**Kick-off memo: robot arm for machine tending**

We are to develop a six-axis industrial robot arm on a floor pedestal, with a tool changer and a gauging probe. The buyer is a car-parts group that is re-equipping its machining lines under a framework contract. Its people now lift castings out of wet machine tools and gauge them by hand. Plan for 1,500 arms a year; pedestals and tools are made to order.

**What it must do**
- Carry 60 kg at the flange, changer included, with the wrist centre 2.05 m from the turning axis. The load's centre of gravity lies up to 150 mm ahead of the flange and 100 mm beside its axis.
- Move at 150°/s or more in the first three joints, 220°/s in the next two and 300°/s at the flange. Repeat to 0.1 mm.
- Work all round its foot with no dead sector, and reach over backwards without turning the foot.
- Tilt the tool 100° and turn it 360°, each way.
- Withstand coolant: IP67 to IEC 60529, in halls up to 45 °C.
- Hold every joint when power fails. A fitter must be able to free one joint at a time. A lamp on the arm shows when the drives are live.
- Weigh no more than 700 kg complete, for the line's crane.
- Stand within a 700 mm circle on the floor, with its shoulder 750 to 950 mm above the floor. The slab takes 16 kNm of overturning moment.

**What is already there**
- Three M16 floor anchors on a 508 mm circle, 40 kN each.
- Tools for a flange with six M10 on an 80 mm circle, a 50 H7 recess and an 8 H7 pin.
- A control cabinet for six 400 V servo motors with resolvers, up to 5,000 rpm, and 24 V brakes. Its cables end in size 10 B heavy-duty plugs and an M23 data plug. Air comes in 8 mm tube.

**Our own limits**
We are machine builders. We cannot grind gear teeth, and our machining centre holds nothing much over a metre long.

## Design

## What 60 kg at arm's length asks of each joint

The payload weighs 589 N. Its centre lies 135 mm (wrist centre to flange) plus 150 mm ahead of the wrist centre and 100 mm to the side, so its lever is √(285² + 100²) = 302 mm. I estimate the links at 65 kg (lower arm), 85 kg (elbow), 25 kg (forearm) and 22 kg (wrist).

| Axis | Worst steady load | Motor and ratio | Joint, rated / peak |
|---|---|---|---|
| 1 | none from gravity; about 640 kg m² stretched out | 14 Nm, 145.4 | 1,700 / 2,960 Nm |
| 2 | 9.81 × (65×0.45 + 85×1.0 + 25×1.45 + 22×1.9 + 60×2.18) ≈ 3,170 Nm | 24 Nm, 162 | 3,330 / 7,400 Nm |
| 3 | 9.81 × (85×0.1 + 25×0.55 + 22×1.0 + 60×1.28) ≈ 1,190 Nm | 10 Nm, 145 | 1,225 / 2,900 Nm |
| 4 | 589 × 0.302 = 178 Nm from the payload | 6.5 Nm, 51.6 | 215 / 400 Nm |
| 5 | 230 Nm from the payload, with what axis 6 adds at the ring gear | 6.5 Nm, 48.6 | 205 / 400 Nm |
| 6 | 589 × 0.1 = 59 Nm | 6.5 Nm, 33.1 | 120 / 190 Nm |

Axis 1 reaches 175°/s in about 0.66 s (3.05 rad/s × 640 / 2,960). Of the first three joints, axis 3 has the least to spare, and that settles where the wrist motors go.

## Where the weight sits

| Choice | Alternative | Why it loses |
|---|---|---|
| Motor 3 and its reducer at the elbow | At the shoulder, with a parallel rod | The rod would save 27.5 × 0.9 × 9.81 = 243 Nm on axis 2. It cannot pass the stretched position, and reaching over backwards goes through it. |
| No balancer | Counterweight 0.5 m behind the shoulder | 323 kg m / 0.5 m = 646 kg, almost the whole mass allowance |
| All wrist motors in the elbow | Motors 5 and 6 in the wrist | 11.8 kg moved 0.9 m outward adds about 100 Nm to axis 3, which has about 35 Nm left |
| Harness up through axis 1 | Motor on the axis, harness outside | An outside loop would have to follow a full circle round the foot |

The links are 175 mm forward to the shoulder, 900 mm of lower arm, 175 mm of rise and 960 mm of forearm. Reach is 175 + 900 + √(175² + 960²) = 2,051 mm.

## A full circle with a solid stop

Reducer 1 is hollow. Motor 1 stands 122 mm off the axis and drives the centre gear, 72 teeth to 50, which leaves a cable tube of 72 mm bore in the middle.

A fixed stop pin would cost about 6° each way, because pin and lug have width. So the 25 mm pin pivots and swings 17° either way before it stops the frame. In a crash it is meant to bend and be changed.

## A wrist driven from the elbow

Motors 4 to 6 are one type. Motor 4 turns the forearm through four gears. Motors 5 and 6 drive two shafts, one inside the other, then bevel pairs in the wrist. The ring gear of axis 5 also bears torque from axis 6: 589 × 0.285 + 59 × 20/19 = 230 Nm, or 4.7 Nm at the motor before losses. That sets the motor size.

The key on the axis 5 pinion shaft is 25 mm long, and 19 × 2.5 mm of its side bears. At 130 MPa it carries 130 × 47.5 × 0.010 = 62 Nm, or about 325 Nm at the ring gear; an 18 mm key would stop at 205 Nm. The joint's 400 Nm peak presses the 25 mm key at 160 MPa, under half of C45's yield. The outer shaft's keys bear 465 Nm by the same sum, and the motor's more.

We cannot grind teeth, so the 13 spur gears are hobbed and case-hardened with 0.05 modules of backlash in each mesh. Motors 5 and 6 slide 0.2 mm each way to set theirs. The bevel pairs are bought ground and are shimmed.

## Iron where it bends, aluminium where it hangs

The forearm is a tube about 104 mm outside and 90 mm inside. With the payload's weight at the wrist centre, 640 mm from its front bearing, it bends 589 × 640³ / (3 × 170,000 × 2.5×10⁶) = 0.12 mm in iron. Aluminium would give about 0.29 mm. The elbow housings and wrist fork are short and wide, so they are aluminium.

Most of their bearing seats are bored 0.06% tight. Aluminium outgrows steel by about 11 millionths per kelvin, so at nominal size the seats grip up to about 55 K above room temperature. Tolerances take part of that, and the loosest fit has yet to be worked out.

| Pieces | Material | Process |
|---|---|---|
| Base, frame, lower arm, forearm, tilt housing | ductile iron | sand cast, machined |
| Elbow housing, gear housing, wrist fork | aluminium A356 | sand cast, machined |
| Wrist cover | aluminium A356 | gravity die cast; it is round and needs no core |
| Spur gears | 16MnCr5 | turned, hobbed, case-hardened |
| Drive shafts | hardened hollow shafting; 42CrMo4 bar | cut to length, ends machined |
| Pedestal | S355 | laser-cut plate and sawn pipe, welded |
| Connector box | DC01 sheet, S235 floor | laser cut, bent, welded |
| Motor plate | aluminium 6061-T6 | laser cut, bored |
| Elbow cover | PC-ABS | injection moulded |
| Dampers | NBR | compression moulded |

At 1,500 a year, patterns and one cover mould are worth having. Machined faces carry 3 mm of casting stock. The lower arm is too long for the machining centre, so both its hub faces lie in one plane and a gantry mill can cut them in one clamping; that mill has still to be found.

## What an emergency stop asks of the foot

I estimate 14.1 kNm at the top of the pedestal in an emergency stop. The side force there, over the pedestal's 0.366 m, comes on top. At the slab's limit of 16 kNm, tilting about the edge of the 620 mm disc, the worst anchor sees 16,000 / (0.564 + 2 × 0.183² / 0.564) = 23 kN. The 360 × 10 mm column bends at 16×10⁶ / 936,000 = 17 MPa.

## Oil in, coolant out, cables through

O-rings close the reducer and motor pilots, and lip seals close what turns. Seals on both drive shafts keep the oils of elbow and wrist apart and out of the forearm.

The harness lies in a 1 m spiral under reducer 1, rises through the tube, runs inside the lower arm and enters the elbow by a plate. No motor cable crosses axis 4. The spiral's room drains through a 12 mm hole, and a partition with a grommet shuts it off from the connector box.

Motor 2 draws 24 / 1.25 = 19.2 A, so it has the plug's 40 A contacts. The others, at 11.2 A or less, use the 16 A ones. The changer's air tubes and the tool's cables run outside, tied on both sides of each joint they cross above the shoulder.

Reducers, motors, bearings, bevel gears, changer, probe and connectors are bought.

## Building and servicing it

1. Fit each motor's gear at the bench.
2. Build the frame unit, lower arm, elbow, upper arm and wrist separately.
3. Join them from the base upward on a stand that leaves the underside open.
4. Draw in the harness. Wire the connector box 150 mm off the base, on its service loops, then screw it on.
5. Bolt the arm to its pedestal, fill it with oil, set the zero marks and test each brake.

The battery that keeps the turn counts while the cabinet is off lasts 2,400 mAh / 0.12 mA = 20,000 h. The box comes off on its loops to change it.

## Against the brief

| Target | Verdict |
|---|---|
| 2.05 m reach | Met: 2,051 mm |
| 60 kg | Missed at axis 5: its ring gear bears 230 Nm from the payload alone where that joint is rated at 205 Nm. Before release, the teeth that set this rating must be made strong enough for 230 Nm plus the wrist's own weight, without using up the 35 Nm that axis 3 has left. The model still has the teeth rated at 205 Nm. To be tested elsewhere: axis 3 runs at 97% of its rating and axis 2 at 95%, on estimated masses, which must first be worked out from the model |
| Speeds | Met: 175, 250 and 360°/s for 150, 220 and 300. Axis 2 is fastest at its motor, 29.17 × 162 = 4,725 of 5,000 rpm |
| 0.1 mm repeatability | Missed where the load changes tooth flank: 1.2 mrad of play at axis 5 × 285 mm = 0.34 mm, of which the ground bevel pair alone gives 0.04 / 72.5 × 285 = 0.16 mm. Before release, the buyer must say whether 0.1 mm is enough in only those poses where the weight keeps the wrist's teeth on one flank. To be tested elsewhere |
| Full circle, over backwards | Met: ±180°; the elbow folds to −180° |
| Tool tilt and turn | Met: −125° to +120° for 100°, and ±400° for 360° |
| IP67, 45 °C | To be tested; the heat of the four motors shut in the elbow must be worked out first |
| Joints hold, freed singly | Six spring-applied brakes, six buttons behind a screwed guard; holding to be tested, once brake torques are specified (axis 2 needs 3,170 / 162 = 19.6 Nm) |
| Live lamp | Met: on the elbow, switched with the drives' contactors |
| 700 kg | To be weighed: budget 575 kg, pieces estimated at about 620 kg |
| Floor space, shoulder height | Met: 620 of 700 mm; 366 + 495 = 861 mm, within 750 to 950 |
| 16 kNm on the slab | To be tested: 14.1 kNm estimated at the pedestal's top, where about 5 kN of side force would use up the rest. That force must be calculated before release, and the stop softened if it is higher |
| Anchors, flange, air | Met: 23 of 40 kN; six M10 on 80 mm, 50 mm recess, 8 mm pin hole; 8 mm fittings |
| Cabinet | Plug sizes match; its contact layout and data link must be confirmed by the buyer |

Three weak spots stay open:
- The arm harness bends on about 6 diameters at axes 1 and 2, where 7.5 is usual, so it is a wear part. Its bends must be widened, or cable made for 6 diameters chosen.
- The outer hose pack bends tightly at the very end of axis 4. It needs a longer loop, or that axis less travel.
- Past 115° of tilt, a turning tool's plug can touch the wrist. Axis 5 must be limited to 115°, which the model doesn't do yet.

design.py (build123d, millimetres) builds the pieces and their assembly, and ends with product, the parts list, where each made piece names the folder of its shop programs. Its other words: bodies: what moves as one, the first standing still; joins: how the copies of a body hold; joints: a tree, each at 0 in the pose drawn; stops: copies that meet at the end of a range; couples: gears, screws, belts and cables; followers: pushed along until they touch; order: each copy with the way it comes from, and how far; show: about six seconds of the product at work; stands: false if it is held, hung or bolted down; mounted: what a wall, door or bench holds; pushed: stays until it is moved on; yearly: how many are made in a year; spec: the ratings, loads, sizes and flows of such a product; drives: what moves each axis; tools: tool points with their payload; harnesses: wires and cables with their ends, holds and runs, cut to length. Part 1 of 6:

FILE: design.py
"""Six-axis industrial robot, 60 kg at 2.05 m, on a welded pedestal, with tool changer and probe."""

import math
from functools import cache
from typing import NamedTuple

from build123d import *


# Each link is drawn as it stands at zero: x forward, y to the robot's left, z up.
PX, PY, PZ = Vector(1, 0, 0), Vector(0, 1, 0), Vector(0, 0, 1)
NX, NY, NZ = -PX, -PY, -PZ
COARSE_PITCH = {3: 0.5, 4: 0.7, 5: 0.8, 6: 1, 8: 1.25, 10: 1.5, 12: 1.75, 16: 2}
CAST_STOCK = 3  # on every machined face of a casting
SPIGOT_PLAY = 0.04  # comes off the spigot's diameter
PRESS = 0.02  # goes on the shaft's diameter
K5 = 0.01  # the same under a small bearing, and on a motor's k6 shaft end
CLAMP_GAP = 0.2
SEAT_GRIP = 0.0006  # the share that comes off a bearing's seat (P7), so that warm aluminium still grips
SHIM_T = 0.5  # each shim is picked in steps of 0.02 to set a preload or a backlash
O_RING, O_RING_RECESS = 2, (2.7, 1.6)  # cord, and width and depth of its recess: squeezed 20%, filled to 73%
FOAM_T, FOAM_FITTED = 3, 2
SLEEVE_WALL, SLEEVE_HOLE = 1, 2.2  # a sleeve's outside, and the hole for it, beyond its screw's radius and diameter
SCREW_HEADS = {"ISO4762": {3: (5.5, 3, 2.5), 4: (7, 4, 3), 5: (8.5, 5, 4), 6: (10, 6, 5), 8: (13, 8, 6), 10: (16, 10, 8), 12: (18, 12, 10), 16: (24, 16, 14)},
               "ISO7380": {3: (5.7, 1.65, 2), 4: (7.6, 2.2, 2.5), 5: (9.5, 2.75, 3), 6: (10.5, 3.3, 4), 10: (17.5, 5.5, 6)}}  # diameter, height, key


class Facing(NamedTuple):
    """A round face that is cut flat; a spigot of diameter `boss` stays standing on it."""
    name: str
    out: Vector
    at: tuple
    d: float
    hole: float = 0
    boss: float = 0
    above: float = CAST_STOCK + 1
    lead: float = 0


class Flat(NamedTuple):
    """An oblong face or pocket, `length` along `along`; without a corner radius it is open all round."""
    name: str
    out: Vector
    at: tuple
    along: Vector
    length: float
    width: float
    corner: float = 0
    above: float = CAST_STOCK + 1


class Bore(NamedTuple):
    """A round seat with a flat floor and a lead-in; `raw` is the diameter that is open before."""
    name: str
    out: Vector
    at: tuple
    d: float
    depth: float
    raw: float = 0
    lead: float = 0.5
    above: float = 0


class Undercut(NamedTuple):
    """A recess `width` high above `at`, reached through a bore of diameter `raw`."""
    name: str
    out: Vector
    at: tuple
    d: float
    width: float
    raw: float


class Groove(NamedTuple):
    """A ring groove in a face; d is the diameter of its middle."""
    name: str
    out: Vector
    at: tuple
    d: float
    width: float
    depth: float


class Hexagon(NamedTuple):
    """Six flats, `above` long, on a shaft end of diameter d."""
    name: str
    out: Vector
    at: tuple
    d: float
    across_flats: float
    above: float


class Holes(NamedTuple):
    """A pattern of drilled, reamed or tapped holes; `spot` is a counterbore (d, height) above their mouths."""
    name: str
    out: Vector
    places: list
    d: float
    depth: float
    kind: str = "drill"
    through: bool = False
    spot: tuple = ()
    fine: float = 0

    @property
    def pitch(self):
        return self.fine or COARSE_PITCH[self.d]

    def moved(self, by, **changes):
        """The same pattern in the mating piece, `by` further along its own way out."""
        return self._replace(places=[Vector(p) + self.out * by for p in self.places], **changes)

    def clearance(self, d, thickness, gap=0, spot=()):
        """Through holes in a piece that lies on these tapped ones."""
        return self.moved(gap + thickness, d=d, depth=thickness, kind="drill", through=True, spot=spot)


def seat_of(bearing, shim=0):
    """Diameter and depth of the bore for a bearing of (bore, outside, width)."""
    return round(bearing[1] * (1 - SEAT_GRIP), 2), bearing[2] + shim


def tight_seat(bearing):
    """Diameter of the R7 bore for a needle bearing, whose outer ring holds by its fit alone."""
    return round(bearing[1] * 0.9995 - PRESS, 2)


def sealed(pilot):
    """A pilot bore, and the recess for an O-ring in its mouth."""
    width, depth = O_RING_RECESS
    return pilot._replace(name="O-ring recess", d=pilot.d + 2 * width, depth=depth, lead=0), pilot._replace(at=tuple(Vector(pilot.at) - pilot.out * depth), depth=pilot.depth - depth)


def zero_mark(at, out):
    """One of the two dimples that face each other across a joint when its axis is at zero"""
    return Holes("zero mark", out, [at], 3, 2)


def square_to(at, out):
    """The plane at a point, square to a way; its x is the next axis (X: Y, Y: Z, Z: X)."""
    return Plane(at, x_dir=PX if abs(out.Z) > 0.99 else PY if abs(out.Y) < 0.01 else PZ, z_dir=out)


def polar(r, angle):
    return r * math.cos(math.radians(angle)), r * math.sin(math.radians(angle))


def circle_of(count, d, at=(0, 0, 0), out=PZ, start=0, step=None):
    return [square_to(at, out).from_local_coords(polar(d / 2, start + k * (step or 360 / count))) for k in range(count)]


def oblong(u0, u1, v0, v1, corner=0):
    return [(u0, v0, corner), (u1, v0, corner), (u1, v1, corner), (u0, v1, corner)]


def span(profile):
    heights = [corner[1] for corner in profile]
    return min(heights), max(heights)


def hexagon(across_flats):
    return [polar(across_flats / math.sqrt(3), 60 * k) for k in range(6)]


def octagon(size, chamfer, corner=0):
    a, b = size / 2, size / 2 - chamfer
    return [(u, v, corner) for u, v in ((a, -b), (a, b), (b, a), (-b, a), (-a, b), (-a, -b), (-b, -a), (b, -a))]


class Gear(NamedTuple):
    module: float
    teeth: int
    shift: float = 0
    pressure: float = 20

    @property
    def r(self):
        return self.module * self.teeth / 2

    @property
    def tip(self):
        return self.r + self.module * (1 + self.shift)


class Motor(NamedTuple):
    torque: float
    size: float
    length: float
    pilot: float
    bolt_circle: float
    bolt: int
    flange: float
    shaft: float
    shaft_length: float
    key: float
    socket_at: float
    kg: float
    head: float  # across the flats of the housing for brake and resolver

    @property
    def amps(self):
        return self.torque / TORQUE_AN_AMP

    @property
    def name(self):
        return f"AC servo motor 400 V {self.torque * math.pi / 10:.1f} kW, {self.torque} Nm and {self.amps:g} A at 3000 rpm, to 5000 rpm, {self.size} frame, 24 V brake, resolver, thermistor with reinforced insulation, oil seal"


# Outlines and turned profiles are lists of corners; a third number rounds the corner, or chamfers it if negative.

# ---------------------------------------------------------------- axes
PEDESTAL_HEIGHT = 366
SHOULDER_X, SHOULDER_Z = 175, 495
LOWER_ARM = 900
ELBOW_RISE = 175
FOREARM_LENGTH = 960
FLANGE_X = 135
POSE = (103, -12, 18.3, -6, -12.5, 0)
RANGES = ((-180, 180), (-90, 150), (-180, 75), (-400, 400), (-125, 120), (-400, 400))
SPEEDS = (175, 175, 175, 250, 250, 360)

# ---------------------------------------------------------------- motors and gears
TORQUE_AN_AMP = 1.25  # all windings induce 76 V at 1000 rpm, so 400 V reach 5000 rpm
MOTOR_1 = Motor(14, 130, 290, 110, 145, 8, 12, 24, 50, 8, 257, 17, 114)
MOTOR_2 = Motor(24, 164, 252, 130, 190, 10, 16, 32, 55, 10, 219, 24, 164)
MOTOR_3 = Motor(10, 130, 215, 110, 145, 8, 12, 24, 50, 8, 135, 12, 130)
WRIST_MOTOR = Motor(6.5, 90, 220, 70, 100, 6, 9, 14, 30, 5, 0, 5.9, 90)  # one type for axes 4 to 6, sized for axis 5, whose gear also bears the torque of axis 6
MOTOR_PILOT_H = 5
WRIST_SHAFT_SHOULDER, WRIST_KEY = oblong(0, 8.5, -6, 0), (-21, -7)
# Motors 1 and 2 stand in the open: a screwed plug flange shuts each one's socket, with one gland for the power cable and one for the resolver's.
OPEN_MOTORS, PLUG_FLANGE_R, PLUG_FLANGE_T = (MOTOR_1, MOTOR_2), 28, 8
PLUG_INSERT_R, PLUG_INSERT_H = 18, 22
MOTOR_SOCKET = [(0, -8), (PLUG_FLANGE_R - 0.5, -8), (PLUG_FLANGE_R - 0.5, 0), (0, 0)]
MOTOR_SOCKET_WELL = Bore("socket", PZ, (0, 0, 0), 2 * PLUG_INSERT_R + 0.4, PLUG_INSERT_H + 0.5)
MOTOR_PLUG = [(0, -PLUG_INSERT_H), (PLUG_INSERT_R, -PLUG_INSERT_H, -1), (PLUG_INSERT_R, 0), (PLUG_FLANGE_R, 0), (PLUG_FLANGE_R, PLUG_FLANGE_T, 1), (0, PLUG_FLANGE_T)]
MOTOR_PLUG_TAPS = Holes("plug screws", PZ, circle_of(4, 47, start=45), 4, 10, "tap")
MOTOR_GLANDS = {"power": (10, 20, 22, 24), "signal": (-14, 12, 15, 19)}  # place across the flange, thread, spanner size and height
MOTOR_GLAND_TAPS = {kind: Holes("gland", PZ, [(across, 0, PLUG_FLANGE_T)], d, 6, "tap", fine=1.5) for kind, (across, d, *_) in MOTOR_GLANDS.items()}
ROUND_SOCKET, ROUND_SOCKET_PITCH = [(0, -8), (12.5, -8), (12.5, -2, 1), (8.5, -2), (8.5, 8, -0.6), (0, 8)], 34  # the motors in the elbow have two M17 sockets each
END_SOCKETS_OFFSET, WRIST_MOTOR_TURNS = 22, (0, 0, 180)  # the wrist motors' sockets lie off centre: low on motors 4 and 5, clear of the elbow's rear wall, and high on motor 6
BRAKE_AMPS = (0.7, 0.9, 0.7, 0.4, 0.4, 0.4)
REDUCER_RATIOS = (101, 162, 145)
# Axes 4, 5 and 6 have 1.0, 1.2 and 2.4 mrad of play
BACKLASH = 0.05  # modules in each spur mesh as hardened, half of it off either gear: 0.06 to 0.1 mm
BEVEL_BACKLASH = 0.04  # mm in each ground and shimmed bevel mesh
CENTRE_GEAR, MOTOR_1_GEAR = Gear(2, 72), Gear(2, 50)
PINIONS = {4: Gear(1.25, 13, 0.4), 5: Gear(1.25, 17), 6: Gear(1.25, 24)}
IDLER_WHEEL, SHAFT_WHEELS = Gear(1.25, 88, -0.4), {5: Gear(1.25, 112), 6: Gear(1.25, 103)}
IDLER_PINION, FOREARM_WHEEL = Gear(1.5, 16, 0.3), Gear(1.5, 122, -0.3)
SHAFT_SPUR, SIDE_SPURS = Gear(2, 25), {5: Gear(2, 35), 6: Gear(2, 31)}
BEVEL_PINIONS, RING_GEARS = {5: Gear(2.5, 11, 0.25, 25), 6: Gear(2, 11, 0.4)}, {5: Gear(2.5, 58, -0.25, 25), 6: Gear(2, 72, -0.4)}
RING_FACES = {5: 24, 6: 19}
FLANGE_BEVEL, CROSS_BEVEL, MITRE_FACE = Gear(3.5, 19, -0.1, 25), Gear(3.5, 20, 0.1, 25), 16
KEYS = {14: (5, 3, 2.3), 17: (5, 3, 2.3), 20: (6, 3.5, 2.8), 24: (8, 4, 3.3), 25: (8, 4, 3.3), 30: (8, 3.1, 2), 32: (10, 5, 3.3)}  # DIN 6885: width, depth in shaft, depth in hub

# ---------------------------------------------------------------- pedestal
DISC_T, FLOOR_DISC_D, TOP_DISC_D = 20, 620, 604
COLUMN_D, COLUMN_WALL = 360, 10
COLUMN_LENGTH = PEDESTAL_HEIGHT - 2 * DISC_T
DISC_VENT_D = 200
GUSSET_T, GUSSET_ANGLES = 12, (30, 150, 270)
GUSSET = [(0, 0), (124, 0), (124, 8), (62, 130, 30), (62, 196, 30), (118, COLUMN_LENGTH - 8), (118, COLUMN_LENGTH), (0, COLUMN_LENGTH)]
ANCHOR_HOLES = Holes("anchor holes", PZ, circle_of(6, 508, (0, 0, DISC_T)), 20, DISC_T, through=True)
FOOT_ANGLES, FOOT_BOLT_CIRCLE, GUIDE_CIRCLE, GUIDE_D = (0, 120, 240), 454, 512, 20
PEDESTAL_TAPS = Holes("base bolts", PZ, [*circle_of(1, GUIDE_CIRCLE), *circle_of(2, FOOT_BOLT_CIRCLE, start=120, step=120)], 16, DISC_T, "tap", True)  # the front one stands clear of the stop pin
PEDESTAL_GUIDES = Holes("guide sleeve seats", PZ, circle_of(2, GUIDE_CIRCLE, start=120, step=120), GUIDE_D, DISC_T, "ream", True)
PEDESTAL_TIE_TAP = Holes("tie mount", NY, [(0, -TOP_DISC_D / 2, -DISC_T / 2)], 6, 9, "tap")
GUIDE_SLEEVE = [(6, -16), ((GUIDE_D + 2 * PRESS) / 2, -16, -0.8), ((GUIDE_D + 2 * PRESS) / 2, -0.5), (GUIDE_D / 2 - 0.03, 0), (GUIDE_D / 2 - 0.03, 14, -1), (6, 14)]

# ---------------------------------------------------------------- base
BASE_R, BASE_FLOOR, BASE_RIM, BASE_TOP, BASE_REAR, BOX_TOP = 208, 8, 127, 158, -277, 182
BASE_PROFILE = [(0, BASE_FLOOR - CAST_STOCK), (196, BASE_FLOOR - CAST_STOCK), (198, BASE_FLOOR + 1), (BASE_R, BASE_FLOOR + 1), (BASE_R - 3, BASE_RIM, 12), (131, 141, 4),
                (130, BASE_TOP + CAST_STOCK), (0, BASE_TOP + CAST_STOCK)]
RIB_TOP, RIB_ANGLES = 147, [side * (20 + 22.5 * k) for side in (1, -1) for k in range(6)]
TOP_RIB = [(112, -17, 8), (194, -23, 10), (194, 23, 10), (112, 17, 8)]
FOOT_H = 37
FOOT = [(150, -62, 5), (275, -38, 9), (275, 38, 9), (150, 62, 5)]
FOOT_PAD = oblong(206, 272, -36, 36, 8)
REAR_FOOT = [(-20, 161, 5), (-104, 258, 9), (-173, 220, 22), (-196, 177, 45), (-250, 164, 5), (-235, 120, 5)]  # each rear foot sweeps into the rear box
BUTTRESS_ROOT, BUTTRESS_TIP, BUTTRESS_TOP = [(160, -56, 5), (270, -37, 7), (270, 37, 7), (160, 56, 5)], [(160, -42, 5), (210, -39, 7), (210, 39, 7), (160, 42, 5)], 136
BOLT_POCKET = oblong(208.5, 290, -25, 25, 12)
REAR_BOX = oblong(BASE_REAR - CAST_STOCK - 3, -105, -169, 169, 8)
REAR_BOX_SWEEP = [(0, 120), (178, 120), (204, BOX_TOP + 2), (0, BOX_TOP + 2)]
REAR_BOX_SLOPE = [(-182, BOX_TOP + 1), (-100, 100), (-100, BOX_TOP + 1)]
REDUCER_1_SEAT, REDUCER_1_PILOT, SEAL_1 = 92, 286, (200, 220, 10)
BASE_ROOM = [(0, -20), (176, -20), (176, 24), (195, 28, 4), (194, 84, 6), (180, REDUCER_1_SEAT - CAST_STOCK), (140, REDUCER_1_SEAT - CAST_STOCK), (140, 100), (146, 103),
             (146, 123, 3), (104, 138), (104, 190), (0, 190)]
REAR_ROOM = [(-300, 18), (-165, 18), (-165, 80, 5), (-204, 100, 10), (-214, 164, 8), (-300, 164)]
# A partition seals the connector box from the drained room under reducer 1, where the harness winds up as axis 1 turns
REAR_ROOM_WIDTH, PARTITION_R, CABLE_GATE = 284, 205, oblong(-191, 0, -30, 30)
BASE_GROMMET_SEAT = Bore("grommet seat", NX, (-213, 0, 45), 52, 18, 44, 0)
BASE_GROMMET = [(16, -BASE_GROMMET_SEAT.depth, 3), (BASE_GROMMET_SEAT.d / 2, -BASE_GROMMET_SEAT.depth, -1), (BASE_GROMMET_SEAT.d / 2, 0, -1), (16, 0, 3)]
GROMMET_BOSS = oblong(-34, 34, 10, 79, 8)
DRAIN_PORT = Holes("axis 1 oil drain", NY, [(0, -REDUCER_1_PILOT / 2, 62)], 10, 10, "tap", fine=1)
DRAIN_PIPE = [(3, -8), (5, -8, -0.6), (5, 70), (8, 70, -0.5), (8, 84, -1), (0, 84), (0, 80), (3, 80)]  # drawn as one with its cap
DRAIN_PIPE_HOLE = DRAIN_PORT.clearance(12, 16, 49)
BASE_CAP_AT = (-234, 68, BOX_TOP - 1.5)
STOP_X, STOP_PIVOT_Z, STOP_D, STOP_SWING = 204, 108, 25, 17
STOP_BOSS, STOP_BOSS_TOP = oblong(170, 228, -39, 39, 5), 141
# The pin is left tough. It bears the drive's peak torque at 440 MPa; in a crash it bends at 43 kN, spares the castings, and is changed
STOP_PIN = [(0, -10), (STOP_D / 2 - 0.15, -10, -3), (STOP_D / 2 - 0.15, 108, -2), (0, 108)]
STOP_PIN_HOLE = Holes("pivot hole", PX, [(STOP_D / 2, 0, 0)], 10.3, STOP_D, through=True)
STOP_PAD_D, STOP_PAD_T = 20, 6  # a rubber disc under the pin keeps it upright
HOLE_CAP = [(0, -8), (4, -8), (4, 0), (5.5, 0), (5.5, 4), (14, 4), (14, 10, 3), (0, 10)]
STOP_SLOT = Flat("stop pin slot", PZ, (STOP_X, 0, STOP_PIVOT_Z - 15), PY, 46.5, STOP_D, 12.4, 50)
STOP_PIVOT_TAP = Holes("stop pin pivot", PX, [(STOP_X - STOP_D / 2, 0, STOP_PIVOT_Z)], 10, 16, "tap")
STOP_PIVOT = STOP_PIVOT_TAP.clearance(10.1, 7, STOP_D, (18, 4))
FOOT_HOLES = PEDESTAL_TAPS.clearance(18.5, FOOT_H, spot=(33, 4))
BASE_GUIDES = PEDESTAL_GUIDES._replace(out=NZ, depth=FOOT_H + 2)
CASE_1_TAPS = Holes("reducer 1 case", NZ, circle_of(16, 320, (0, 0, REDUCER_1_SEAT), start=11.25), 10, 19, "tap")
BOTTOM_TAPS = Holes("bottom plate", NZ, circle_of(5, 380, (0, 0, BASE_FLOOR)), 6, 11, "tap")
BASE_MARK = zero_mark((140, 0, 139.5), PZ)
# The earth bar is screwed to a bare face of the base, and has a clamp for each earth core and each screen
EARTH_BAR_AT, EARTH_BAR, EARTH_WAYS, EARTH_PITCH, LOCK_WASHER_T = (-205, -50, 122), (126, 12), 14, 7, 0.6
EARTH_PAD = Flat("earth bar pad", NX, EARTH_BAR_AT, PY, EARTH_BAR[0] + 12, 24, 9.5, 7)
EARTH_TAPS = Holes("earth bar", NX, [Vector(EARTH_BAR_AT) + PY * side * (EARTH_BAR[0] - EARTH_BAR[1]) / 2 for side in (1, -1)], 5, 14, "tap")
LOCK_WASHER = oblong(2.65, 5, 0, LOCK_WASHER_T)
SEAL_RING_TAPS = Holes("seal ring", PZ, circle_of(18, 236, (0, 0, BASE_TOP)), 6, 10, "tap")
RIB_TAPS = Holes("extra stops", PZ, [(*polar(174, angle), RIB_TOP) for angle in RIB_ANGLES], 6, 12, "tap")
HOLE_CAP_TAP = Holes("capped hole", PZ, [(*polar(194, 98.5), 128)], 8, 12, "tap", spot=(16, 8))
DECK_TAPS = Holes("equipment holes", PZ, [(x, y, BOX_TOP) for x in (-204, -256) for y in (-148, 148)], 8, 16, "tap")
BASE_CAP_TAP = Holes("calibration cap", PZ, [BASE_CAP_AT], 6, 10, "tap")
BOX_TAPS = Holes("connector box", NX, [(BASE_REAR, y, z) for y in (-157, 157) for z in (24, 162)], 5, 13, "tap")
BASE_FIXTURE_HOLES = Holes("fixture holes", PZ, SEAL_RING_TAPS.moved(CAST_STOCK).places, 5, 30, through=True)
BASE_CUTS = [
    BASE_FIXTURE_HOLES,
    *(Facing("foot", NZ, (*polar(240, angle), 0), 110) for angle in FOOT_ANGLES),
    Facing("bottom plate face", NZ, (0, 0, BASE_FLOOR), 400, 340),
    Facing("reducer 1 seat", NZ, (0, 0, REDUCER_1_SEAT), 348, 274),
    *sealed(Bore("reducer 1 pilot", NZ, (0, 0, REDUCER_1_SEAT), REDUCER_1_PILOT, 11, 278)),
    BASE_GUIDES, CASE_1_TAPS, BOTTOM_TAPS,
    Facing("seal ring face", PZ, (0, 0, BASE_TOP), 266, 200),
    Bore("seal seat", PZ, (0, 0, BASE_TOP), SEAL_1[1], SEAL_1[2], 206, 1),
    STOP_SLOT, FOOT_HOLES, SEAL_RING_TAPS, RIB_TAPS, HOLE_CAP_TAP, DECK_TAPS, Flat("calibration face", PZ, BASE_CAP_AT, PX, 60, 60, 10.5, 3), BASE_CAP_TAP, BASE_MARK, DRAIN_PIPE_HOLE,
    Flat("rear face", NX, (BASE_REAR, 0, 95), PY, 350, 190, above=7), BASE_GROMMET_SEAT, BOX_TAPS, EARTH_PAD, EARTH_TAPS, STOP_PIVOT, STOP_PIVOT_TAP]
BOTTOM_PLATE_D, BOTTOM_PLATE_T, GLIDE_LINER_T, WEEP_HOLE_D = 396, 3, 1, 12
SEAL_RING_D, SEAL_RING_BORE, SEAL_RING_T = 254, 204, 4
CAP = oblong(-29, 29, -29, 29, 10)
CAP_H, CAP_WALL = 14, 2

# ---------------------------------------------------------------- connector box
SHEET_T, BEND_R = 2, 2
PANEL_X, PANEL_HALF, PANEL_LOW, PANEL_HIGH = -372, 148, 14, 176
BOX_FLANGE_T, BOX_FLANGE, BOX_GASKET = 3, oblong(-167, 167, 9, PANEL_HIGH + SHEET_T, 4), oblong(-165, 165, 10, 177, 4)
BOX_BACK = BASE_REAR - FOAM_FITTED - BOX_FLANGE_T
PANEL_PATH = [(BOX_BACK, PANEL_HALF - SHEET_T), (PANEL_X + SHEET_T, PANEL_HALF - SHEET_T), (PANEL_X + SHEET_T, SHEET_T - PANEL_HALF), (BOX_BACK, SHEET_T - PANEL_HALF)]
HOOD_PATH, HOOD_HALF = [(-394, PANEL_HIGH - 10), (-376, PANEL_HIGH), (BOX_BACK, PANEL_HIGH)], 154
HOOD_SKIRTS = [(-HOOD_HALF - 11, PANEL_HIGH - 9), (-HOOD_HALF, PANEL_HIGH), (HOOD_HALF, PANEL_HIGH), (HOOD_HALF + 11, PANEL_HIGH - 9)]
HOOD_LIP_TRIM = [(-HOOD_HALF, 12), (0, 27, 1500), (HOOD_HALF, 12), (HOOD_HALF, 30), (-HOOD_HALF, 30)]  # in the lip's plane, from its bend
BOX_FLOOR_Z, BOX_FLOOR_T = 21, 5
BOX_FLOOR = [(PANEL_X + SHEET_T, SHEET_T - PANEL_HALF, 3), (BOX_BACK, SHEET_T - PANEL_HALF), (BOX_BACK, PANEL_HALF - SHEET_T), (PANEL_X + SHEET_T, PANEL_HALF - SHEET_T, 3)]
EARTH_STUD_HOLE = Holes("earth stud", PZ, [(-305, -100, BOX_FLOOR_Z + BOX_FLOOR_T)], 5, BOX_FLOOR_T, through=True)
LUG_T = 1
HAN_PLACES = [(PANEL_X, 88, 72), (PANEL_X, -20, 72)]
HAN_CUTOUT, HAN_HOLES, HAN_FLANGE, HAN_HOOD = (66, 35), (83, 32), (96, 44), (90, 44)  # size 10 B heavy-duty connector
HAN_COLLAR, HAN_INSERT, HAN_SOCKET_H, HAN_HOOD_H = (74, 38), 14, 22, 60
# Its frame has three slots, for a module of three 40 A contacts and a double module of twenty 16 A contacts, and the earth contact at one end
HAN_SLOT, HAN_HEAVY_PITCH, HAN_LIGHT_PITCH, HAN_EARTH = 14.7, 10, 6, (27, 0)
HAN_HEAVY = [(-HAN_SLOT, (j - 1) * HAN_HEAVY_PITCH) for j in range(3)]
HAN_LIGHT = [(HAN_SLOT / 2 + (i - 1.5) * HAN_LIGHT_PITCH, (j - 2) * HAN_LIGHT_PITCH) for i in range(4) for j in range(5)]
HAN_GLANDS, GLAND_FLATS = {"User gland": 24, "Power gland": 44}, 36  # heights and spanner size of the M32 glands
DATA_SOCKET, AIR_COUPLER = (20, 10, 25, 22, 18, 0), (16, 14, 19, 17, 28, 8)  # thread, its length, hexagon, nose diameter, height, bore; M16x1 is the bulkhead size for 8 mm tube
COUPLER_NUT, COUPLER_HOLE_D = (AIR_COUPLER[0], AIR_COUPLER[2], 5), AIR_COUPLER[0] + 0.4
DATA_PLUG_BEND, DATA_PLUG_TAIL = 56, 50
CLINCH_NUT = [(2, -0.9), (2.7, -0.9), (2.7, 0), (3.95, 0), (3.95, 2), (2, 2)]
DATA_SOCKET_AT, AIR_INLET_AT = (PANEL_X, -116, 86), (PANEL_X, -83, 94)
BUTTON_WINDOW = oblong(42, 122, 125, 145, 4)
GUARD = [(36, 116, 6), (128, 116, 6), (128, 134, 3), (139, 134, 7), (139, 154, 7), (25, 154, 7), (25, 134, 7), (36, 134, 3)]  # it must be unscrewed before a brake can be let off
GUARD_NUTS = Holes("button guard", NX, [(PANEL_X, 33, 143), (PANEL_X, 131, 143)], 5.4, SHEET_T, through=True)
HAN_NUTS = GUARD_NUTS._replace(name="sockets", places=[(x, y + i * HAN_HOLES[0] / 2, z + j * HAN_HOLES[1] / 2) for x, y, z in HAN_PLACES for i in (-1, 1) for j in (-1, 1)])
STANDOFF_H, BOARD_T = 14, 1.6
MEASURING_BOARD, MEASURING_BOARD_AT, MEASURING_HOLES = (148, 62), (PANEL_X + STANDOFF_H, -68, 139), [(u, v) for u in (-56, 38) for v in (-21, 11)]
BRAKE_BOARD, BRAKE_BOARD_AT, BRAKE_HOLES = (120, 62), (PANEL_X + STANDOFF_H, 82, 139), [(u, v) for u in (-28, 28) for v in (-27, 20)]
BUTTON_PITCH, BUTTON_V = 13, -4
STANDOFF_HOLES = Holes("board standoffs", NX, [(PANEL_X, at[1] + u, at[2] + v) for at, holes in ((MEASURING_BOARD_AT, MEASURING_HOLES), (BRAKE_BOARD_AT, BRAKE_HOLES)) for u, v in holes], 4.2, SHEET_T, through=True)
PANEL_SCREW_HOLES = STANDOFF_HOLES._replace(places=STANDOFF_HOLES.places[:len(MEASURING_HOLES)])
BATTERY, BATTERY_AT = (30, 52, 18), (-312, 112, BOX_FLOOR_Z + BOX_FLOOR_T)
STRAP_T, STRAP_WIDTH, STRAP_HOLES_X = 1, 16, 23
STRAP_PATH = [(-29, 0), (-15.5, 0), (-15.5, BATTERY[2]), (15.5, BATTERY[2]), (15.5, 0), (29, 0)]
STRAP_TABS_PATH = [(-BATTERY[1] / 2 - 0.2, 8), (-BATTERY[1] / 2 - 0.2, BATTERY[2]), (BATTERY[1] / 2 + 0.2, BATTERY[2]), (BATTERY[1] / 2 + 0.2, 8)]
STRAP_TAPS = Holes("battery strap", PZ, [Vector(BATTERY_AT) + PX * side * STRAP_HOLES_X for side in (-1, 1)], 4, BOX_FLOOR_T, "tap", True)

# ---------------------------------------------------------------- frame
FRAME_FOOT, TUB_RIM, MOTOR_1_FACE, MOTOR_1_ANGLE = 172, 266, 272, 170
MOTOR_1_AT = (*polar(CENTRE_GEAR.r + MOTOR_1_GEAR.r, MOTOR_1_ANGLE), MOTOR_1_FACE)
MOTOR_2_FACE, CASE_2_FACE, HUB_FACE = 60, -88, -120
NECK_PROFILE = [(0, FRAME_FOOT - CAST_STOCK), (119, FRAME_FOOT - CAST_STOCK), (126, 180, 8), (122, TUB_RIM - 6, 10), (100, TUB_RIM, 30), (0, TUB_RIM)]
NECK_FLAT, NECK_FLAT_ANGLE = [(119, 160), (119, 184), (128, 190), (128, 160)], 30  # a pair of them lets the neck into the vise
DRUM_R, DRUM_FACE = 169, 19
DRUM_PROFILE = [(0, CASE_2_FACE - CAST_STOCK), (150, CASE_2_FACE - CAST_STOCK), (163, -74, 16), (166.5, -48), (160, -30), (0, -30)]
MOTOR_2_BOSS = [(0, 0), (140, 0), (140, DRUM_FACE - 4), (124, 45, 14), (0, 47)]
DISH = [(100, DRUM_FACE - 2), (149, DRUM_FACE - 2, 10), (186, 60), (100, 60)]  # the valley between the motor's boss and the chin
MOTOR_2_PAD = octagon(174, 14, 8)


def drum_corner(start, end):
    """The corner of an outline whose rounding is the drum's own circle, between two angles."""
    u, v = polar(DRUM_R / math.cos(math.radians(end - start) / 2), (start + end) / 2)
    return SHOULDER_X + u, SHOULDER_Z + v, DRUM_R


# Drum and chin are one body. It swells to the lug on top, and narrows from the notch down into the neck.
FRAME_BODY = [drum_corner(0, 58), (220, 666, 26), (203, 690, 20), (150, 690, 20), (130, 666, 26), drum_corner(122, 222), (62, 368, 20), (62, 190, 16), (104, 174, 20), (250, 276, 260), (SHOULDER_X + DRUM_R, 425, 150)]
FRAME_BODY_BACK, CHIN_FACE = -58, [(DRUM_FACE, 720), (DRUM_FACE, 455, 300), (51, 247, 40), (2, 168), (80, 168), (80, 720)]
SADDLE = [(186, 340, 8), (188, 262, 20), (100, 196, 20), (-44, 196, 10), (-44, 380, 14), (5, 406, 10), (68, 406, 6)]
SHOULDER_STOPS, SHOULDER_STOP_Y = [([(178, 310, 4), (209, 250, 6), (160, 238, 4)], 0), (oblong(-58, 10, 366, 401, 6), -60)], -93  # the dampers meet them 2.5 degrees past each end of axis 2
FACE_RIB = [(212, 660, 3), (212, 680, 4), (95, 675, 150), (6, 600, 11), (20, 580, 9), (100, 648, 120)]
EYE_WEB = [(-46, 370, 5), (90, 370, 5), (90, 655, 5), (-48, 650, 22), (-51, 590, 30), (-46, 560, 30)]
EYE_WEB_Y, EYE_AT, EYE = (-56, -34), (-24, 0, 612), (50, 30)
TOWER = [(-186, 0, 30), (-176, -44, 34), (-60, -44, 20), (-54, 0, 30), (-60, 88, 40), (-184, 88, 52)]
MOTOR_1_PAD, MOTOR_1_LAND = octagon(136, 10, 6), oblong(-67, 67, -67, 67, 39)
STOP_LUG = oblong(-207, -170, BOX_TOP + 3, BOX_TOP + 48, 3)
GEAR_1_ROOM = [(0, 179), (56, 179, 3), (56, 254, 3), (52, 258), (52, 300), (0, 300)]
NECK_ROOM = [(0, 140), (73, 140), (73, 202, 3), (37, 202), (37, 325, 30), (0, 325)]
TUB_ROOM = [(-46, 20, 8), (58, 22, 10), (66, 74, 30), (0, 108, 60), (-46, 90, 10)]
TUB_FLOOR = 228
CABLE_TUNNEL_AT, CABLE_TUNNEL_D = (30, 0, 286), 72
CHIN_ROOM = [(82, 232, 10), (120, 232, 20), (172, 268, 15), (172, 326, 10), (125, 334, 80), (82, 352, 8)]
SADDLE_ROOM = [(-30, 334, 8), (68, 334, 8), (68, 366, 8), (46, 392, 8), (9, 392, 8), (-30, 371, 8)]
DRUM_ROOM = [(0, -120), (122, -120), (122, -72), (128, -69), (128, -56), (146, -48, 6), (148, 2, 8), (124, 8, 5), (116, 28, 6), (62, 32, 4), (62, 90), (0, 90)]
OUTPUT_1_PILOT, CABLE_TUBE_D, CASE_2_PILOT = 152, 80, 250


def shoulder(y):
    return SHOULDER_X, y, SHOULDER_Z


def motor_taps(motor, at, out, depth, through=False):
    return Holes("motor screws", out, circle_of(4, motor.bolt_circle, at, out, 45), motor.bolt, depth, "tap", through)


OUTPUT_1_TAPS = Holes("reducer 1 output", NZ, circle_of(12, 176, (0, 0, FRAME_FOOT), start=MOTOR_1_ANGLE + 37, step=26), 12, 21, "tap")
CASE_2_TAPS = Holes("reducer 2 case", NY, circle_of(20, 273, shoulder(CASE_2_FACE), PY, 9), 10, 19, "tap")
MOTOR_1_TAPS, MOTOR_2_TAPS = motor_taps(MOTOR_1, MOTOR_1_AT, PZ, 15), motor_taps(MOTOR_2, shoulder(MOTOR_2_FACE), PY, 17)
OUTRIGGER_FACE = -128
OUTRIGGER_TAPS = Holes("harness outrigger", NY, [(x, OUTRIGGER_FACE, 228) for x in (28, 56)], 8, 14, "tap")
SHOULDER_PLUG = Holes("axis 2 oil filler", PY, [(SHOULDER_X, 44, SHOULDER_Z + 110)], 16, 22, "tap", True, (25, 4), 1.5)
TOWER_PLUG = Holes("axis 1 oil filler", PY, [(MOTOR_1_AT[0], 87, 212)], 16, 12, "tap", True, (25, 4), 1.5)
BREATHER = [(0, -10), (8, -10, -0.6), (8, 0), (12, 0), (12, 14, 2), (0, 14)]
SHOULDER_DRAIN = Holes("axis 2 oil drain", NZ, [(228, -12, 326)], 10, 9, "tap", fine=1)
DRAIN_SLOT = oblong(216, 268, -23, -1, 10)
DRAIN_SEAT = Flat("drain seat", NZ, Vector(SHOULDER_DRAIN.places[0]) + PX * 4, PX, 28, 20, 9.9, CAST_STOCK + 1)
TUB_TIE_TAP = Holes("tie mount", PZ, [(-14, 76, TUB_FLOOR + 20)], 6, 9, "tap")
TUB_TIE_BOSS = [(0, -26), (14, -26), (12, 0, 2), (0, 0)]  # it lifts the motors' cables, so that they leave the tube in a wide bend
DRUM_HOLE_WAY = PX.rotate(Axis.Y, -48)
FRAME_JIG_HOLES = [SHOULDER_DRAIN._replace(d=8, depth=36, kind="drill", through=True), SHOULDER_DRAIN, MOTOR_1_TAPS, TUB_TIE_TAP, zero_mark((124, 0, 176), PX), zero_mark((SHOULDER_X, -44, 688.5), PZ),
                   Holes("gauge point", PY, [(21, 30, 597)], 5, 6), Holes("gauge point", DRUM_HOLE_WAY, [Vector(shoulder(6)) + DRUM_HOLE_WAY * DRUM_R], 6, 5)]
PULL_CAP_HOLE = Holes("gauge hole", PY, [(138, 52, 355)], 10, 6)
PULL_CAP_BOSS = oblong(116, 160, 342, 385, 10)
PULL_CAP_HEAD, PULL_LOOP, PULL_LOOP_DROP = oblong(-26, 26, -8, 8, 5), (76, 40), 30
FRAME_CUTS = [
    Flat("foot", NZ, (-45, 0, FRAME_FOOT), PX, 350, 250),
    *sealed(Bore("reducer 1 pilot", NZ, (0, 0, FRAME_FOOT), OUTPUT_1_PILOT, 33, 72)),
    Bore("cable tube seat", NZ, (0, 0, FRAME_FOOT + 33), CABLE_TUBE_D, 18, 72), OUTPUT_1_TAPS,
    Facing("reducer 2 face", NY, shoulder(CASE_2_FACE), 308, 238, above=19),
    *sealed(Bore("reducer 2 pilot", NY, shoulder(CASE_2_FACE), CASE_2_PILOT, 19, 242)), CASE_2_TAPS,
    Flat("outrigger pad", NY, (42, OUTRIGGER_FACE, 228), PX, 70, 40), OUTRIGGER_TAPS,
    Facing("motor 2 face", PY, shoulder(MOTOR_2_FACE), 250, 118),
    *sealed(Bore("motor 2 pilot", PY, shoulder(MOTOR_2_FACE), MOTOR_2.pilot, 8, 122)), MOTOR_2_TAPS, SHOULDER_PLUG, TOWER_PLUG,
    Flat("calibration face", PY, (19, 120, 207), PX, 64, 26, 8, 7), Holes("calibration hole", PY, [(-20, 125, 187)], 12, 14), PULL_CAP_HOLE,
    Flat("rim notch", PY, (350, -16, 478), PX, 40, 30, 7.5, 40),
    Flat("motor 1 face", PZ, MOTOR_1_AT, PX, 136, 136, 40),
    *sealed(Bore("motor 1 pilot", PZ, MOTOR_1_AT, MOTOR_1.pilot, 19, 102)), Bore("lug pocket", PZ, (SHOULDER_X, -4, 691), 30, 10, lead=0), DRAIN_SEAT, *FRAME_JIG_HOLES]
CABLE_TUBE = [(36, 72, 2), (41, 72, -1), (41, FRAME_FOOT + 33), (CABLE_TUBE_D / 2 + 0.03, FRAME_FOOT + 33), (CABLE_TUBE_D / 2 + 0.03, 222, -0.8), (36, 222, 2)]
TUBE_CORD, TUBE_GROOVE = 3, Facing("O-ring groove", PZ, (0, 0, 108), 84, boss=79, above=4.15)  # it keeps the oil of axis 1 from the harness
MOTOR_1_GEAR_Z, MOTOR_1_GEAR_FACE, MOTOR_1_GEAR_BORE = 183, 18, MOTOR_1.shaft - PRESS
MOTOR_1_GEAR_BLANK = [(MOTOR_1_GEAR_BORE / 2, 0, -0.5), (MOTOR_1_GEAR.tip, 0), (MOTOR_1_GEAR.tip, MOTOR_1_GEAR_FACE), (21, MOTOR_1_GEAR_FACE, 2), (21, 83, -1), (MOTOR_1_GEAR_BORE / 2, 83, -0.5)]
OUTRIGGER_T, OUTRIGGER_X, OUTRIGGER_WIDTH = 4, 42, 50
OUTRIGGER_PATH = [(OUTRIGGER_FACE, 214), (OUTRIGGER_FACE, 258), (-285, 258)]

# The three cycloidal reducers carry their own main bearings; their insides are left undrawn
CASE_1 = [(103, 56), (143, 56, -1), (143, 68), (172, 68, -1), (172, REDUCER_1_SEAT, -1), ((REDUCER_1_PILOT - SPIGOT_PLAY) / 2, REDUCER_1_SEAT), ((REDUCER_1_PILOT - SPIGOT_PLAY) / 2, 118, -2), (103, 118)]
OUTPUT_1 = [(42, 56, 14), (102.8, 56, -1), (102.8, 120), (100, 122), (100, FRAME_FOOT, -1), ((OUTPUT_1_PILOT - SPIGOT_PLAY) / 2, FRAME_FOOT), ((OUTPUT_1_PILOT - SPIGOT_PLAY) / 2, FRAME_FOOT + 6, -0.8), (52.2, FRAME_FOOT + 6), (52.2, 130), (42, 130)]
CENTRE_GEAR_HUB, CENTRE_GEAR_Z = [(42, 130.2), (52, 130.2), (52, 182), (42, 182)], (181, 200)
CASE_2 = [(110.2, -118), (148, -118, -1.5), (148, CASE_2_FACE), ((CASE_2_PILOT - SPIGOT_PLAY) / 2, CASE_2_FACE), ((CASE_2_PILOT - SPIGOT_PLAY) / 2, -2, -2), (14.5, -2), (14.5, -12), (110.2, -12)]
OUTPUT_FACE, OUTPUT_D = HUB_FACE - 4, (220, 160)
OUTPUT_2 = [(0, OUTPUT_FACE), ((OUTPUT_D[0] - SPIGOT_PLAY) / 2, OUTPUT_FACE, -1), ((OUTPUT_D[0] - SPIGOT_PLAY) / 2, -12.2), (14.5, -12.2), (14.5, -62), (0, -62)]
INPUT_2 = [((MOTOR_2.shaft + PRESS) / 2, 6, -0.5), (25, 6, -1), (25, 60, -1), (14, 60), (14, 118, -1), (0, 118), (0, MOTOR_2.shaft_length), ((MOTOR_2.shaft + PRESS) / 2, MOTOR_2.shaft_length)]
CASE_3_FACE, CASE_3_PILOT = -92, 182
CASE_3 = [(80.2, -118), (111, -118, -1.5), (111, CASE_3_FACE), ((CASE_3_PILOT - SPIGOT_PLAY) / 2, CASE_3_FACE), ((CASE_3_PILOT - SPIGOT_PLAY) / 2, -24, -2), (0, -24), (0, -52), (80.2, -52)]
OUTPUT_3 = [(0, OUTPUT_FACE), ((OUTPUT_D[1] - SPIGOT_PLAY) / 2, OUTPUT_FACE, -1), ((OUTPUT_D[1] - SPIGOT_PLAY) / 2, -52.2), (0, -52.2)]
INPUT_3_D = 40
INPUT_3 = [((MOTOR_3.shaft + PRESS) / 2, 6, -0.5), (INPUT_3_D / 2, 6, -1), (INPUT_3_D / 2, 76, -1), (0, 76), (0, MOTOR_3.shaft_length), ((MOTOR_3.shaft + PRESS) / 2, MOTOR_3.shaft_length)]
# The input gears come loose with their reducers. Each slides onto its motor's key at the bench, and a screw draws it against the shaft's end
INPUT_GRIPS = {MOTOR_2: 54, MOTOR_3: 17}
SHAFT_END_TAPS = {motor: Holes("shaft end", NZ, [(0, 0, -motor.shaft_length)], d, depth, "tap") for motor, d, depth in ((MOTOR_2, 8, 19), (MOTOR_3, 8, 19), (WRIST_MOTOR, 5, 12.5))}  # DIN 332

# ---------------------------------------------------------------- lower arm
ARM_WALL, ARM_CHEEK, HUB_OUTSIDE, HUB_FLOOR = 7, -130, -232, -144
ARM_ROWS = [(10, -128, -226, 137), (120, -96, -227, 134, 28), (230, -50, -228, 129, 50), (340, -74, -231, 122, 30), (450, -97, -235, 114),
            (560, -110, -238, 109), (670, -120, -237, 106), (780, -126, -231, 106), (890, -128, -226, 108)]  # height, inner face, outer face, half width, and the crown where it swells
ARM_ROOM_ROWS = [(60, -143, -216, 112), (140, -138, -224, 124), (156, -132, -225, 116), (206, -116, -226, 116), (226, -116, -227, 125), (278, -116, -229, 124), (290, -73, -229, 123, 34),
                 *((z, inner - 2, *rest) for z, inner, *rest in ARM_ROWS[3:7]), (700, -135, -235, 105), (790, -139, -224, 102), (860, -143, -216, 90)]
HUB_R, HUB_OPENING_R = (143, 113), (104, 82)
DAMPER_FLOOR = -110
HUB_RELIEFS = [[(ARM_CHEEK, -50, 6), (0, -50, 6), (0, 207, 6), (DAMPER_FLOOR + 2, 200, 8), (DAMPER_FLOOR + 2, 178, 20), (ARM_CHEEK, 150, 30)], oblong(ARM_CHEEK, 0, 706, LOWER_ARM + 50, 6)]  # the inner face steps back to pass the joints
DAMPER_RECESS = [(31, 180, 9), (31, 262, 9), (60, 271, 20), (170, 256, 9), (170, 180, 9)]  # the lower dampers lie sunk in the swell of the inner face
ARM_LIP = [(673, -124, 72, 14), (681, -118, 76, 12), (689, -105, 79, 10), (697, -97, 80, 9), (705, -97, 78, 9)]  # the face rises round the upper dampers: height, inner face, half width and crown
DAMPER_WEB = [(-46, 699, 2), (46, 699, 2), (30, 712, 8), (30, 772, 12), (-30, 772, 12), (-30, 712, 8)]
DAMPERS = {  # name: seat, outline and thickness
    "Damper": ((32, DAMPER_FLOOR, 233), [(0, -27, 4), (26, -34, 4), (54, -18, 4), (54, 18, 4), (26, 34, 4), (0, 27, 4)], 45),
    "Elbow damper": ((26, -128, 740), [(0, -27, 4), (23, -32, 4), (46, -17, 4), (46, 17, 4), (23, 32, 4), (0, 27, 4)], 33)}
DAMPER_SCREWS, DAMPER_HEAD = [(8, -19), (8, 19)], (7.5, 4)
DAMPER_HOLLOW, DAMPER_CROWN = oblong(17, 36, -11, 11, 9), 13  # a hollow in the seat lets the rubber cure through, and softens the blow
WINDOW_Z, WINDOW = 480, (88, 56)
ARM_CAP_AT = (126, -168, 340)
ARM_POCKET, ARM_POCKET_FLOOR = oblong(-166, -132, 164, 199, 10), 119
OUTPUT_2_TAPS = Holes("reducer 2 output", NY, circle_of(12, 164, (0, OUTPUT_FACE, 0), PY, 15), 16, 24, "tap")
OUTPUT_3_TAPS = Holes("reducer 3 output", NY, circle_of(12, 124, (0, OUTPUT_FACE, LOWER_ARM), PY, 15), 12, 19, "tap")
DAMPER_TAPS = {name: Holes("dampers", PY, [(side * (x + u), y, z + v) for side in (1, -1) for u, v in DAMPER_SCREWS], 4, 11, "tap") for name, ((x, y, z), *_) in DAMPERS.items()}
TIE_BAR_Z, TIE_BAR_SPAN, TIE_BAR_WIDTH, TIE_BAR_T = 86, 176, 20, 4
TIE_TONGUE_PATH = [(0, 0), (0, 22), (-40, 22)]
TIE_BAR_TAPS = Holes("tie bar", NY, [(side * TIE_BAR_SPAN / 2, HUB_OUTSIDE, TIE_BAR_Z) for side in (1, -1)], 6, 11, "tap")
HARNESS_OUTLET = oblong(-28, 28, 596, 716, 24)  # the harness leaves the arm's outer face here, and rises close beside the elbow
CLAMP_AT, CLAMP_BLOCK, CLAMP_BORE, CLAMP_SPAN = (0, -230, 750), (50, 30, 36), 25, 33  # a DIN 3015-1 clamp of size 3
CLAMP_TAPS = Holes("harness clamp", NY, [(side * CLAMP_SPAN / 2, *CLAMP_AT[1:]) for side in (1, -1)], 6, 11, "tap", True)
TIE_MOUNT_TAPS = Holes("tie mounts", NY, [(0, -228, 330), (66, -232, 640)], 6, 8, "tap", True, (20, 4))
TIE_MOUNT_H = 9
TIE_MOUNT = [(3.2, 0), (9, 0), (9, 2), (7, 3), (7, 6), (9, 7), (9, TIE_MOUNT_H, 0.5), (5.5, TIE_MOUNT_H), (5.5, 3), (3.2, 3)]
ARM_FIXTURE_HOLES = Holes("fixture holes", PY, [*circle_of(10, 70, (0, OUTPUT_FACE - 2, 0), PY), *circle_of(4, 26, (0, OUTPUT_FACE - 2, LOWER_ARM), PY)], 6.6, 12, through=True)
ARM_BOLT_HOLES = [taps.clearance(taps.d + 1.5, OUTPUT_FACE - HUB_FLOOR) for taps in (OUTPUT_2_TAPS, OUTPUT_3_TAPS)]
ARM_CAP_TAP = Holes("calibration cap", PX, [ARM_CAP_AT], 6, 10, "tap")
LOWER_ARM_CUTS = [
    *(cut for z, r, pilot in zip((0, LOWER_ARM), HUB_R, OUTPUT_D) for cut in (Facing("hub face", PY, (0, HUB_FACE, z), 2 * r + 4, pilot - 110), Bore("output pilot", PY, (0, HUB_FACE, z), pilot, HUB_FACE - OUTPUT_FACE, pilot - 110))),
    *(Flat("damper seat", PY, (side * (x + 32), y, z), PX, 64, 2 * span(corners)[1] + 4, 10.5, thickness + 4) for (x, y, z), corners, thickness in DAMPERS.values() for side in (1, -1)), *DAMPER_TAPS.values(),
    *(cut for z, r, opening in zip((0, LOWER_ARM), HUB_R, HUB_OPENING_R) for cut in (Facing("hub rim", NY, (0, HUB_OUTSIDE, z), 2 * r + 4, 2 * opening - 4), Bore("screw seats", NY, (0, HUB_FLOOR - CAST_STOCK, z), 2 * opening - 18, CAST_STOCK, 2 * opening - 84, 0, 1))),
    Flat("clamp seat", NY, CLAMP_AT, PX, CLAMP_BLOCK[0] + 12, CLAMP_BLOCK[1] + 6, 10.5, 6), CLAMP_TAPS, TIE_BAR_TAPS, *ARM_BOLT_HOLES, ARM_CAP_TAP, TIE_MOUNT_TAPS, ARM_FIXTURE_HOLES,
    Facing("calibration face", PX, ARM_CAP_AT, 90), Flat("zero groove", PY, (0, -71.5, 221), PZ, 30, 4, 1.99, 6), zero_mark((0, HUB_FACE - 6, LOWER_ARM + HUB_R[1]), PZ),
    Holes("gauge points", PX, [(124, -166, 211), (111.5, -166, 402)], 5, 2)]

# ---------------------------------------------------------------- elbow housing and cover
ELBOW_FRONT, ELBOW_REAR, ELBOW_SIDE, ELBOW_WALL, ELBOW_PARTING = 148, -181, 203, 8, 100
PLATE_T = 15
GEARBOX_FACE = ELBOW_FRONT + PLATE_T
ELBOW_ROWS = [(-88, 296, -100, 14), (-70, 322, -114, 4), (ELBOW_PARTING, 327, -119, 0), (176, 324, -110, 2), (ELBOW_SIDE + CAST_STOCK, 299, -100, 3)]  # y, top, bottom, draft at the ends
ELBOW_NOTCH = [(-120, -140), (8, -140), (0, 58, 14), (-120, 64)]
ELBOW_DRUM = [(0, CASE_3_FACE - CAST_STOCK), (111, CASE_3_FACE - CAST_STOCK), (113.5, 14), (104, 24), (0, 24)]
GEARBOX_OUTLINE = [(-80, 47, 22), (40, 44, 20), (ELBOW_SIDE, 148, 22), (ELBOW_SIDE, 290, 10), (177, 322, 12), (ELBOW_PARTING, 325, 200), (-72, 320, 14), (-108, 275, 20), (-108, 125, 60)]
# The dampers meet an ear of the motor plate and a rib of the housing 2.5 degrees past each end of axis 3
MOTOR_PLATE, ELBOW_STOP, ELBOW_STOP_Y = [(-118, 38, 6), (-90, 38, 10), (-70, 47, 20), *GEARBOX_OUTLINE[1:]], oblong(78, 140, 144, 170, 5), -118
MOTOR_OPENING = [(-49, 150, 15), (25, 112, 15), (125, 112, 10), (179, 170, 15), (179, 303, 12), (-49, 303, 12)]
COVER_OUTLINE = [(58, -97, 6), (58, 297, 6), (-122, 295, 40), (-176, 170, 90), (-174, 98, 30), (-128.5, -20, 60), (-82, -94, 50)]
COVER_RIM = 19
MOTOR_3_AT, MOTOR_3_PAD = (-30, 25, 18), 164
REDUCER_3_ROOM = [(0, -120), (88, -120), (88, -78), (94, -75), (94, 1, 6), (0, 2)]
INLET_PLATE, INLET_PLATE_T = oblong(14, 170, -54, 17, 5), 6
INLET_WINDOW = oblong(28, 146, -42, 6, 14)
INLET_FACE, HARNESS_INLET = ELBOW_FRONT + INLET_PLATE_T, (52, -18)
LAMP_GLAND, USER_POWER_SOCKET, USER_SIGNAL_SOCKET = (12, 8, 15, 14, 18, 5), (20, 9, 25, 24, 24, 0), (25, 9, 35, 34, 27, 0)
INLET_THREADS = [Holes("socket thread", PX, [(INLET_FACE, y, z)], unit[0], INLET_PLATE_T, "tap", True, fine=1.5) for y, z, unit in ((87, -2, LAMP_GLAND), (93, -29, USER_POWER_SOCKET), (127, -16, USER_SIGNAL_SOCKET))]
INLET_DIMPLE = Holes("spare socket mark", PX, [(INLET_FACE, 135, -43), (INLET_FACE, 106, 1)], 5, 2)
GROMMET_HOLE, GROMMET_CLAMP_D, GROMMET_CLAMP_BORE = Holes("grommet", PX, [(INLET_FACE, *HARNESS_INLET)], 36, INLET_PLATE_T, through=True), 55, 33  # the clamp squeezes the grommet's nose onto the cables
GROMMET_CLAMP_TAPS = Holes("grommet clamp", PX, circle_of(3, 45, GROMMET_HOLE.places[0], PX), 4, INLET_PLATE_T, "tap", True)
GROMMET_CLAMP_HOLES = GROMMET_CLAMP_TAPS.clearance(4.5, INLET_PLATE_T)
HARNESS_GROMMET = [(12, -9, 2), (19.5, -9), (19.5, -INLET_PLATE_T), (GROMMET_HOLE.d / 2, -INLET_PLATE_T), (GROMMET_HOLE.d / 2, 0), (16.5, 9, 1), (12, 9, 2)]
GEARBOX_TAPS = Holes("gear housing", PX, [(ELBOW_FRONT, y, z) for y, z in ((-63, 297), (14, 312), (189, 276), (189, 159), (107, 100), (-78, 84), (22, 57))], 8, 15, "tap")
DIAMOND_PLAY = 0.02  # of each pair of locating pins, one is a diamond pin
GEARBOX_DOWELS = Holes("dowels", PX, [(ELBOW_FRONT, -92, 250), (ELBOW_FRONT, 191, 215)], 8, 10, "ream")
COVER_TAPS = Holes("cover", PY, [(x, ELBOW_SIDE, z) for x, z in ((48, 279), (48, 171), (48, 73), (48, -72), (-108, 283), (-166, 135), (-85, -71))], 5, 10, "tap")
INLET_TAPS = Holes("inlet plate", PX, [(ELBOW_FRONT, y, z) for y in (22, 156) for z in (-46, 9)], 6, 12, "tap")
CASE_3_TAPS = Holes("reducer 3 case", NY, circle_of(16, 204, (0, CASE_3_FACE, 0), PY, 11.25), 8, 18, "tap")
MOTOR_3_TAPS = motor_taps(MOTOR_3, MOTOR_3_AT, PY, 15)
SIDE_PLUGS = Holes("equipment holes", PY, [(84, ELBOW_SIDE, z) for z in (199, 279)], 16, 11, "tap", fine=1.5)
SIDE_PLUG_PAD = [(0, -23), (13, -23, 2), (16, 0), (0, 0)]  # it keeps each hole blind, and the motor room shut
ELBOW_RELIEFS = [Flat("front relief", PX, (ELBOW_FRONT - 6, (y0 + y1) / 2, (z0 + z1) / 2), PY, y1 - y0, z1 - z0, 7.5, 7)
                 for y0, y1, z0, z1 in ((-10, 220, -135, -57), (-10, 220, 22, 39), (102, 220, 22, 76), (178, 220, -76, 39), (164, 220, 90, 116))]  # they leave the inlet's pad and a ledge standing
ELBOW_MARK = zero_mark((0, ELBOW_ROWS[0][0], 124), NY)
ELBOW_PLUG = Holes("axis 3 oil filler", PX, [(111, -14, 0)], 10, 18, "tap", True, (16, 3), 1)
ELBOW_CUTS = [
    Facing("cover face", PY, (-12, ELBOW_SIDE, 100), 520, 90), COVER_TAPS, SIDE_PLUGS,
    Facing("reducer 3 face", NY, (0, CASE_3_FACE, 0), 228, 170), *sealed(Bore("reducer 3 pilot", NY, (0, CASE_3_FACE, 0), CASE_3_PILOT, 17, 174)), CASE_3_TAPS,
    Undercut("motor 3 pilot", NY, MOTOR_3_AT, MOTOR_3.pilot, 6, MOTOR_3.pilot - 8), Undercut("motor 3 face", NY, Vector(MOTOR_3_AT) + PY * 6, MOTOR_3_PAD + 3, 6, MOTOR_3.pilot - 8),
    Undercut("O-ring recess", NY, Vector(MOTOR_3_AT) + PY * (6 - O_RING_RECESS[1]), MOTOR_3.pilot + 2 * O_RING_RECESS[0], 6, MOTOR_3.pilot - 8), MOTOR_3_TAPS,
    Flat("front face", PX, (ELBOW_FRONT, 48, 112), PY, 325, 440, above=7), *ELBOW_RELIEFS, GEARBOX_TAPS, GEARBOX_DOWELS, INLET_TAPS, ELBOW_PLUG, ELBOW_MARK]
COVER_WALL = 3
COVER_FOOT = ELBOW_SIDE + FOAM_FITTED
COVER_TOP, BULGE_TOP = 215, 265
BULGE_ROOT = [(56, -95, 6), (56, 148, 6), (-125, 108, 30), (-147, 50, 30), (-125.5, -19, 55), (-80, -91, 46)]
BULGE_CROWN = [(52, -64, 8), (52, 116, 8), (-98, 86, 24), (-116, 52, 24), (-106, -8, 50), (-72, -50, 40)]
COVER_POCKET_R = 8

# ---------------------------------------------------------------- wrist gearbox in the elbow
NOSE_END, GEARBOX_STEP, GEARBOX_FRONT = 330, 236, 266
IDLER_ANGLE, MOTOR_ANGLES = 50, {5: 90, 6: -10}


def on_axis_4(x, r=0, angle=0):
    u, v = polar(r, angle)
    return x, u, ELBOW_RISE + v


def idler(x):
    return on_axis_4(x, IDLER_PINION.r + FOREARM_WHEEL.r, IDLER_ANGLE)


WRIST_MOTORS_AT = [tuple(Vector(idler(ELBOW_FRONT)) + PY * (PINIONS[4].r + IDLER_WHEEL.r)), *(on_axis_4(ELBOW_FRONT, PINIONS[axis].r + SHAFT_WHEELS[axis].r, angle) for axis, angle in MOTOR_ANGLES.items())]
GEARBOX_WAIST = [(-77, 50, 24), (28, 49, 34), (189, 170, 34), (189, 264, 28), (158, 290, 32), (ELBOW_PARTING, 293, 200), (-28, 292, 64), (-106, 230, 64), (-106.5, 127, 62)]
GEARBOX_RUN_OUT = [(-74, 53, 26), (12, 53, 50), (164, 186, 36), (164, 248, 30), (138, 274, 34), (80, 280, 200), (-24, 282, 70), (-104, 222, 70), (-104, 128, 62)]
NOSE_PROFILE = [(0, 150), (270, 150), (270, 246), (104, GEARBOX_FRONT + 2, 34), (92, NOSE_END), (91.8, NOSE_END + CAST_STOCK), (0, NOSE_END + CAST_STOCK)]  # the front is a flat cone that flows into the nose
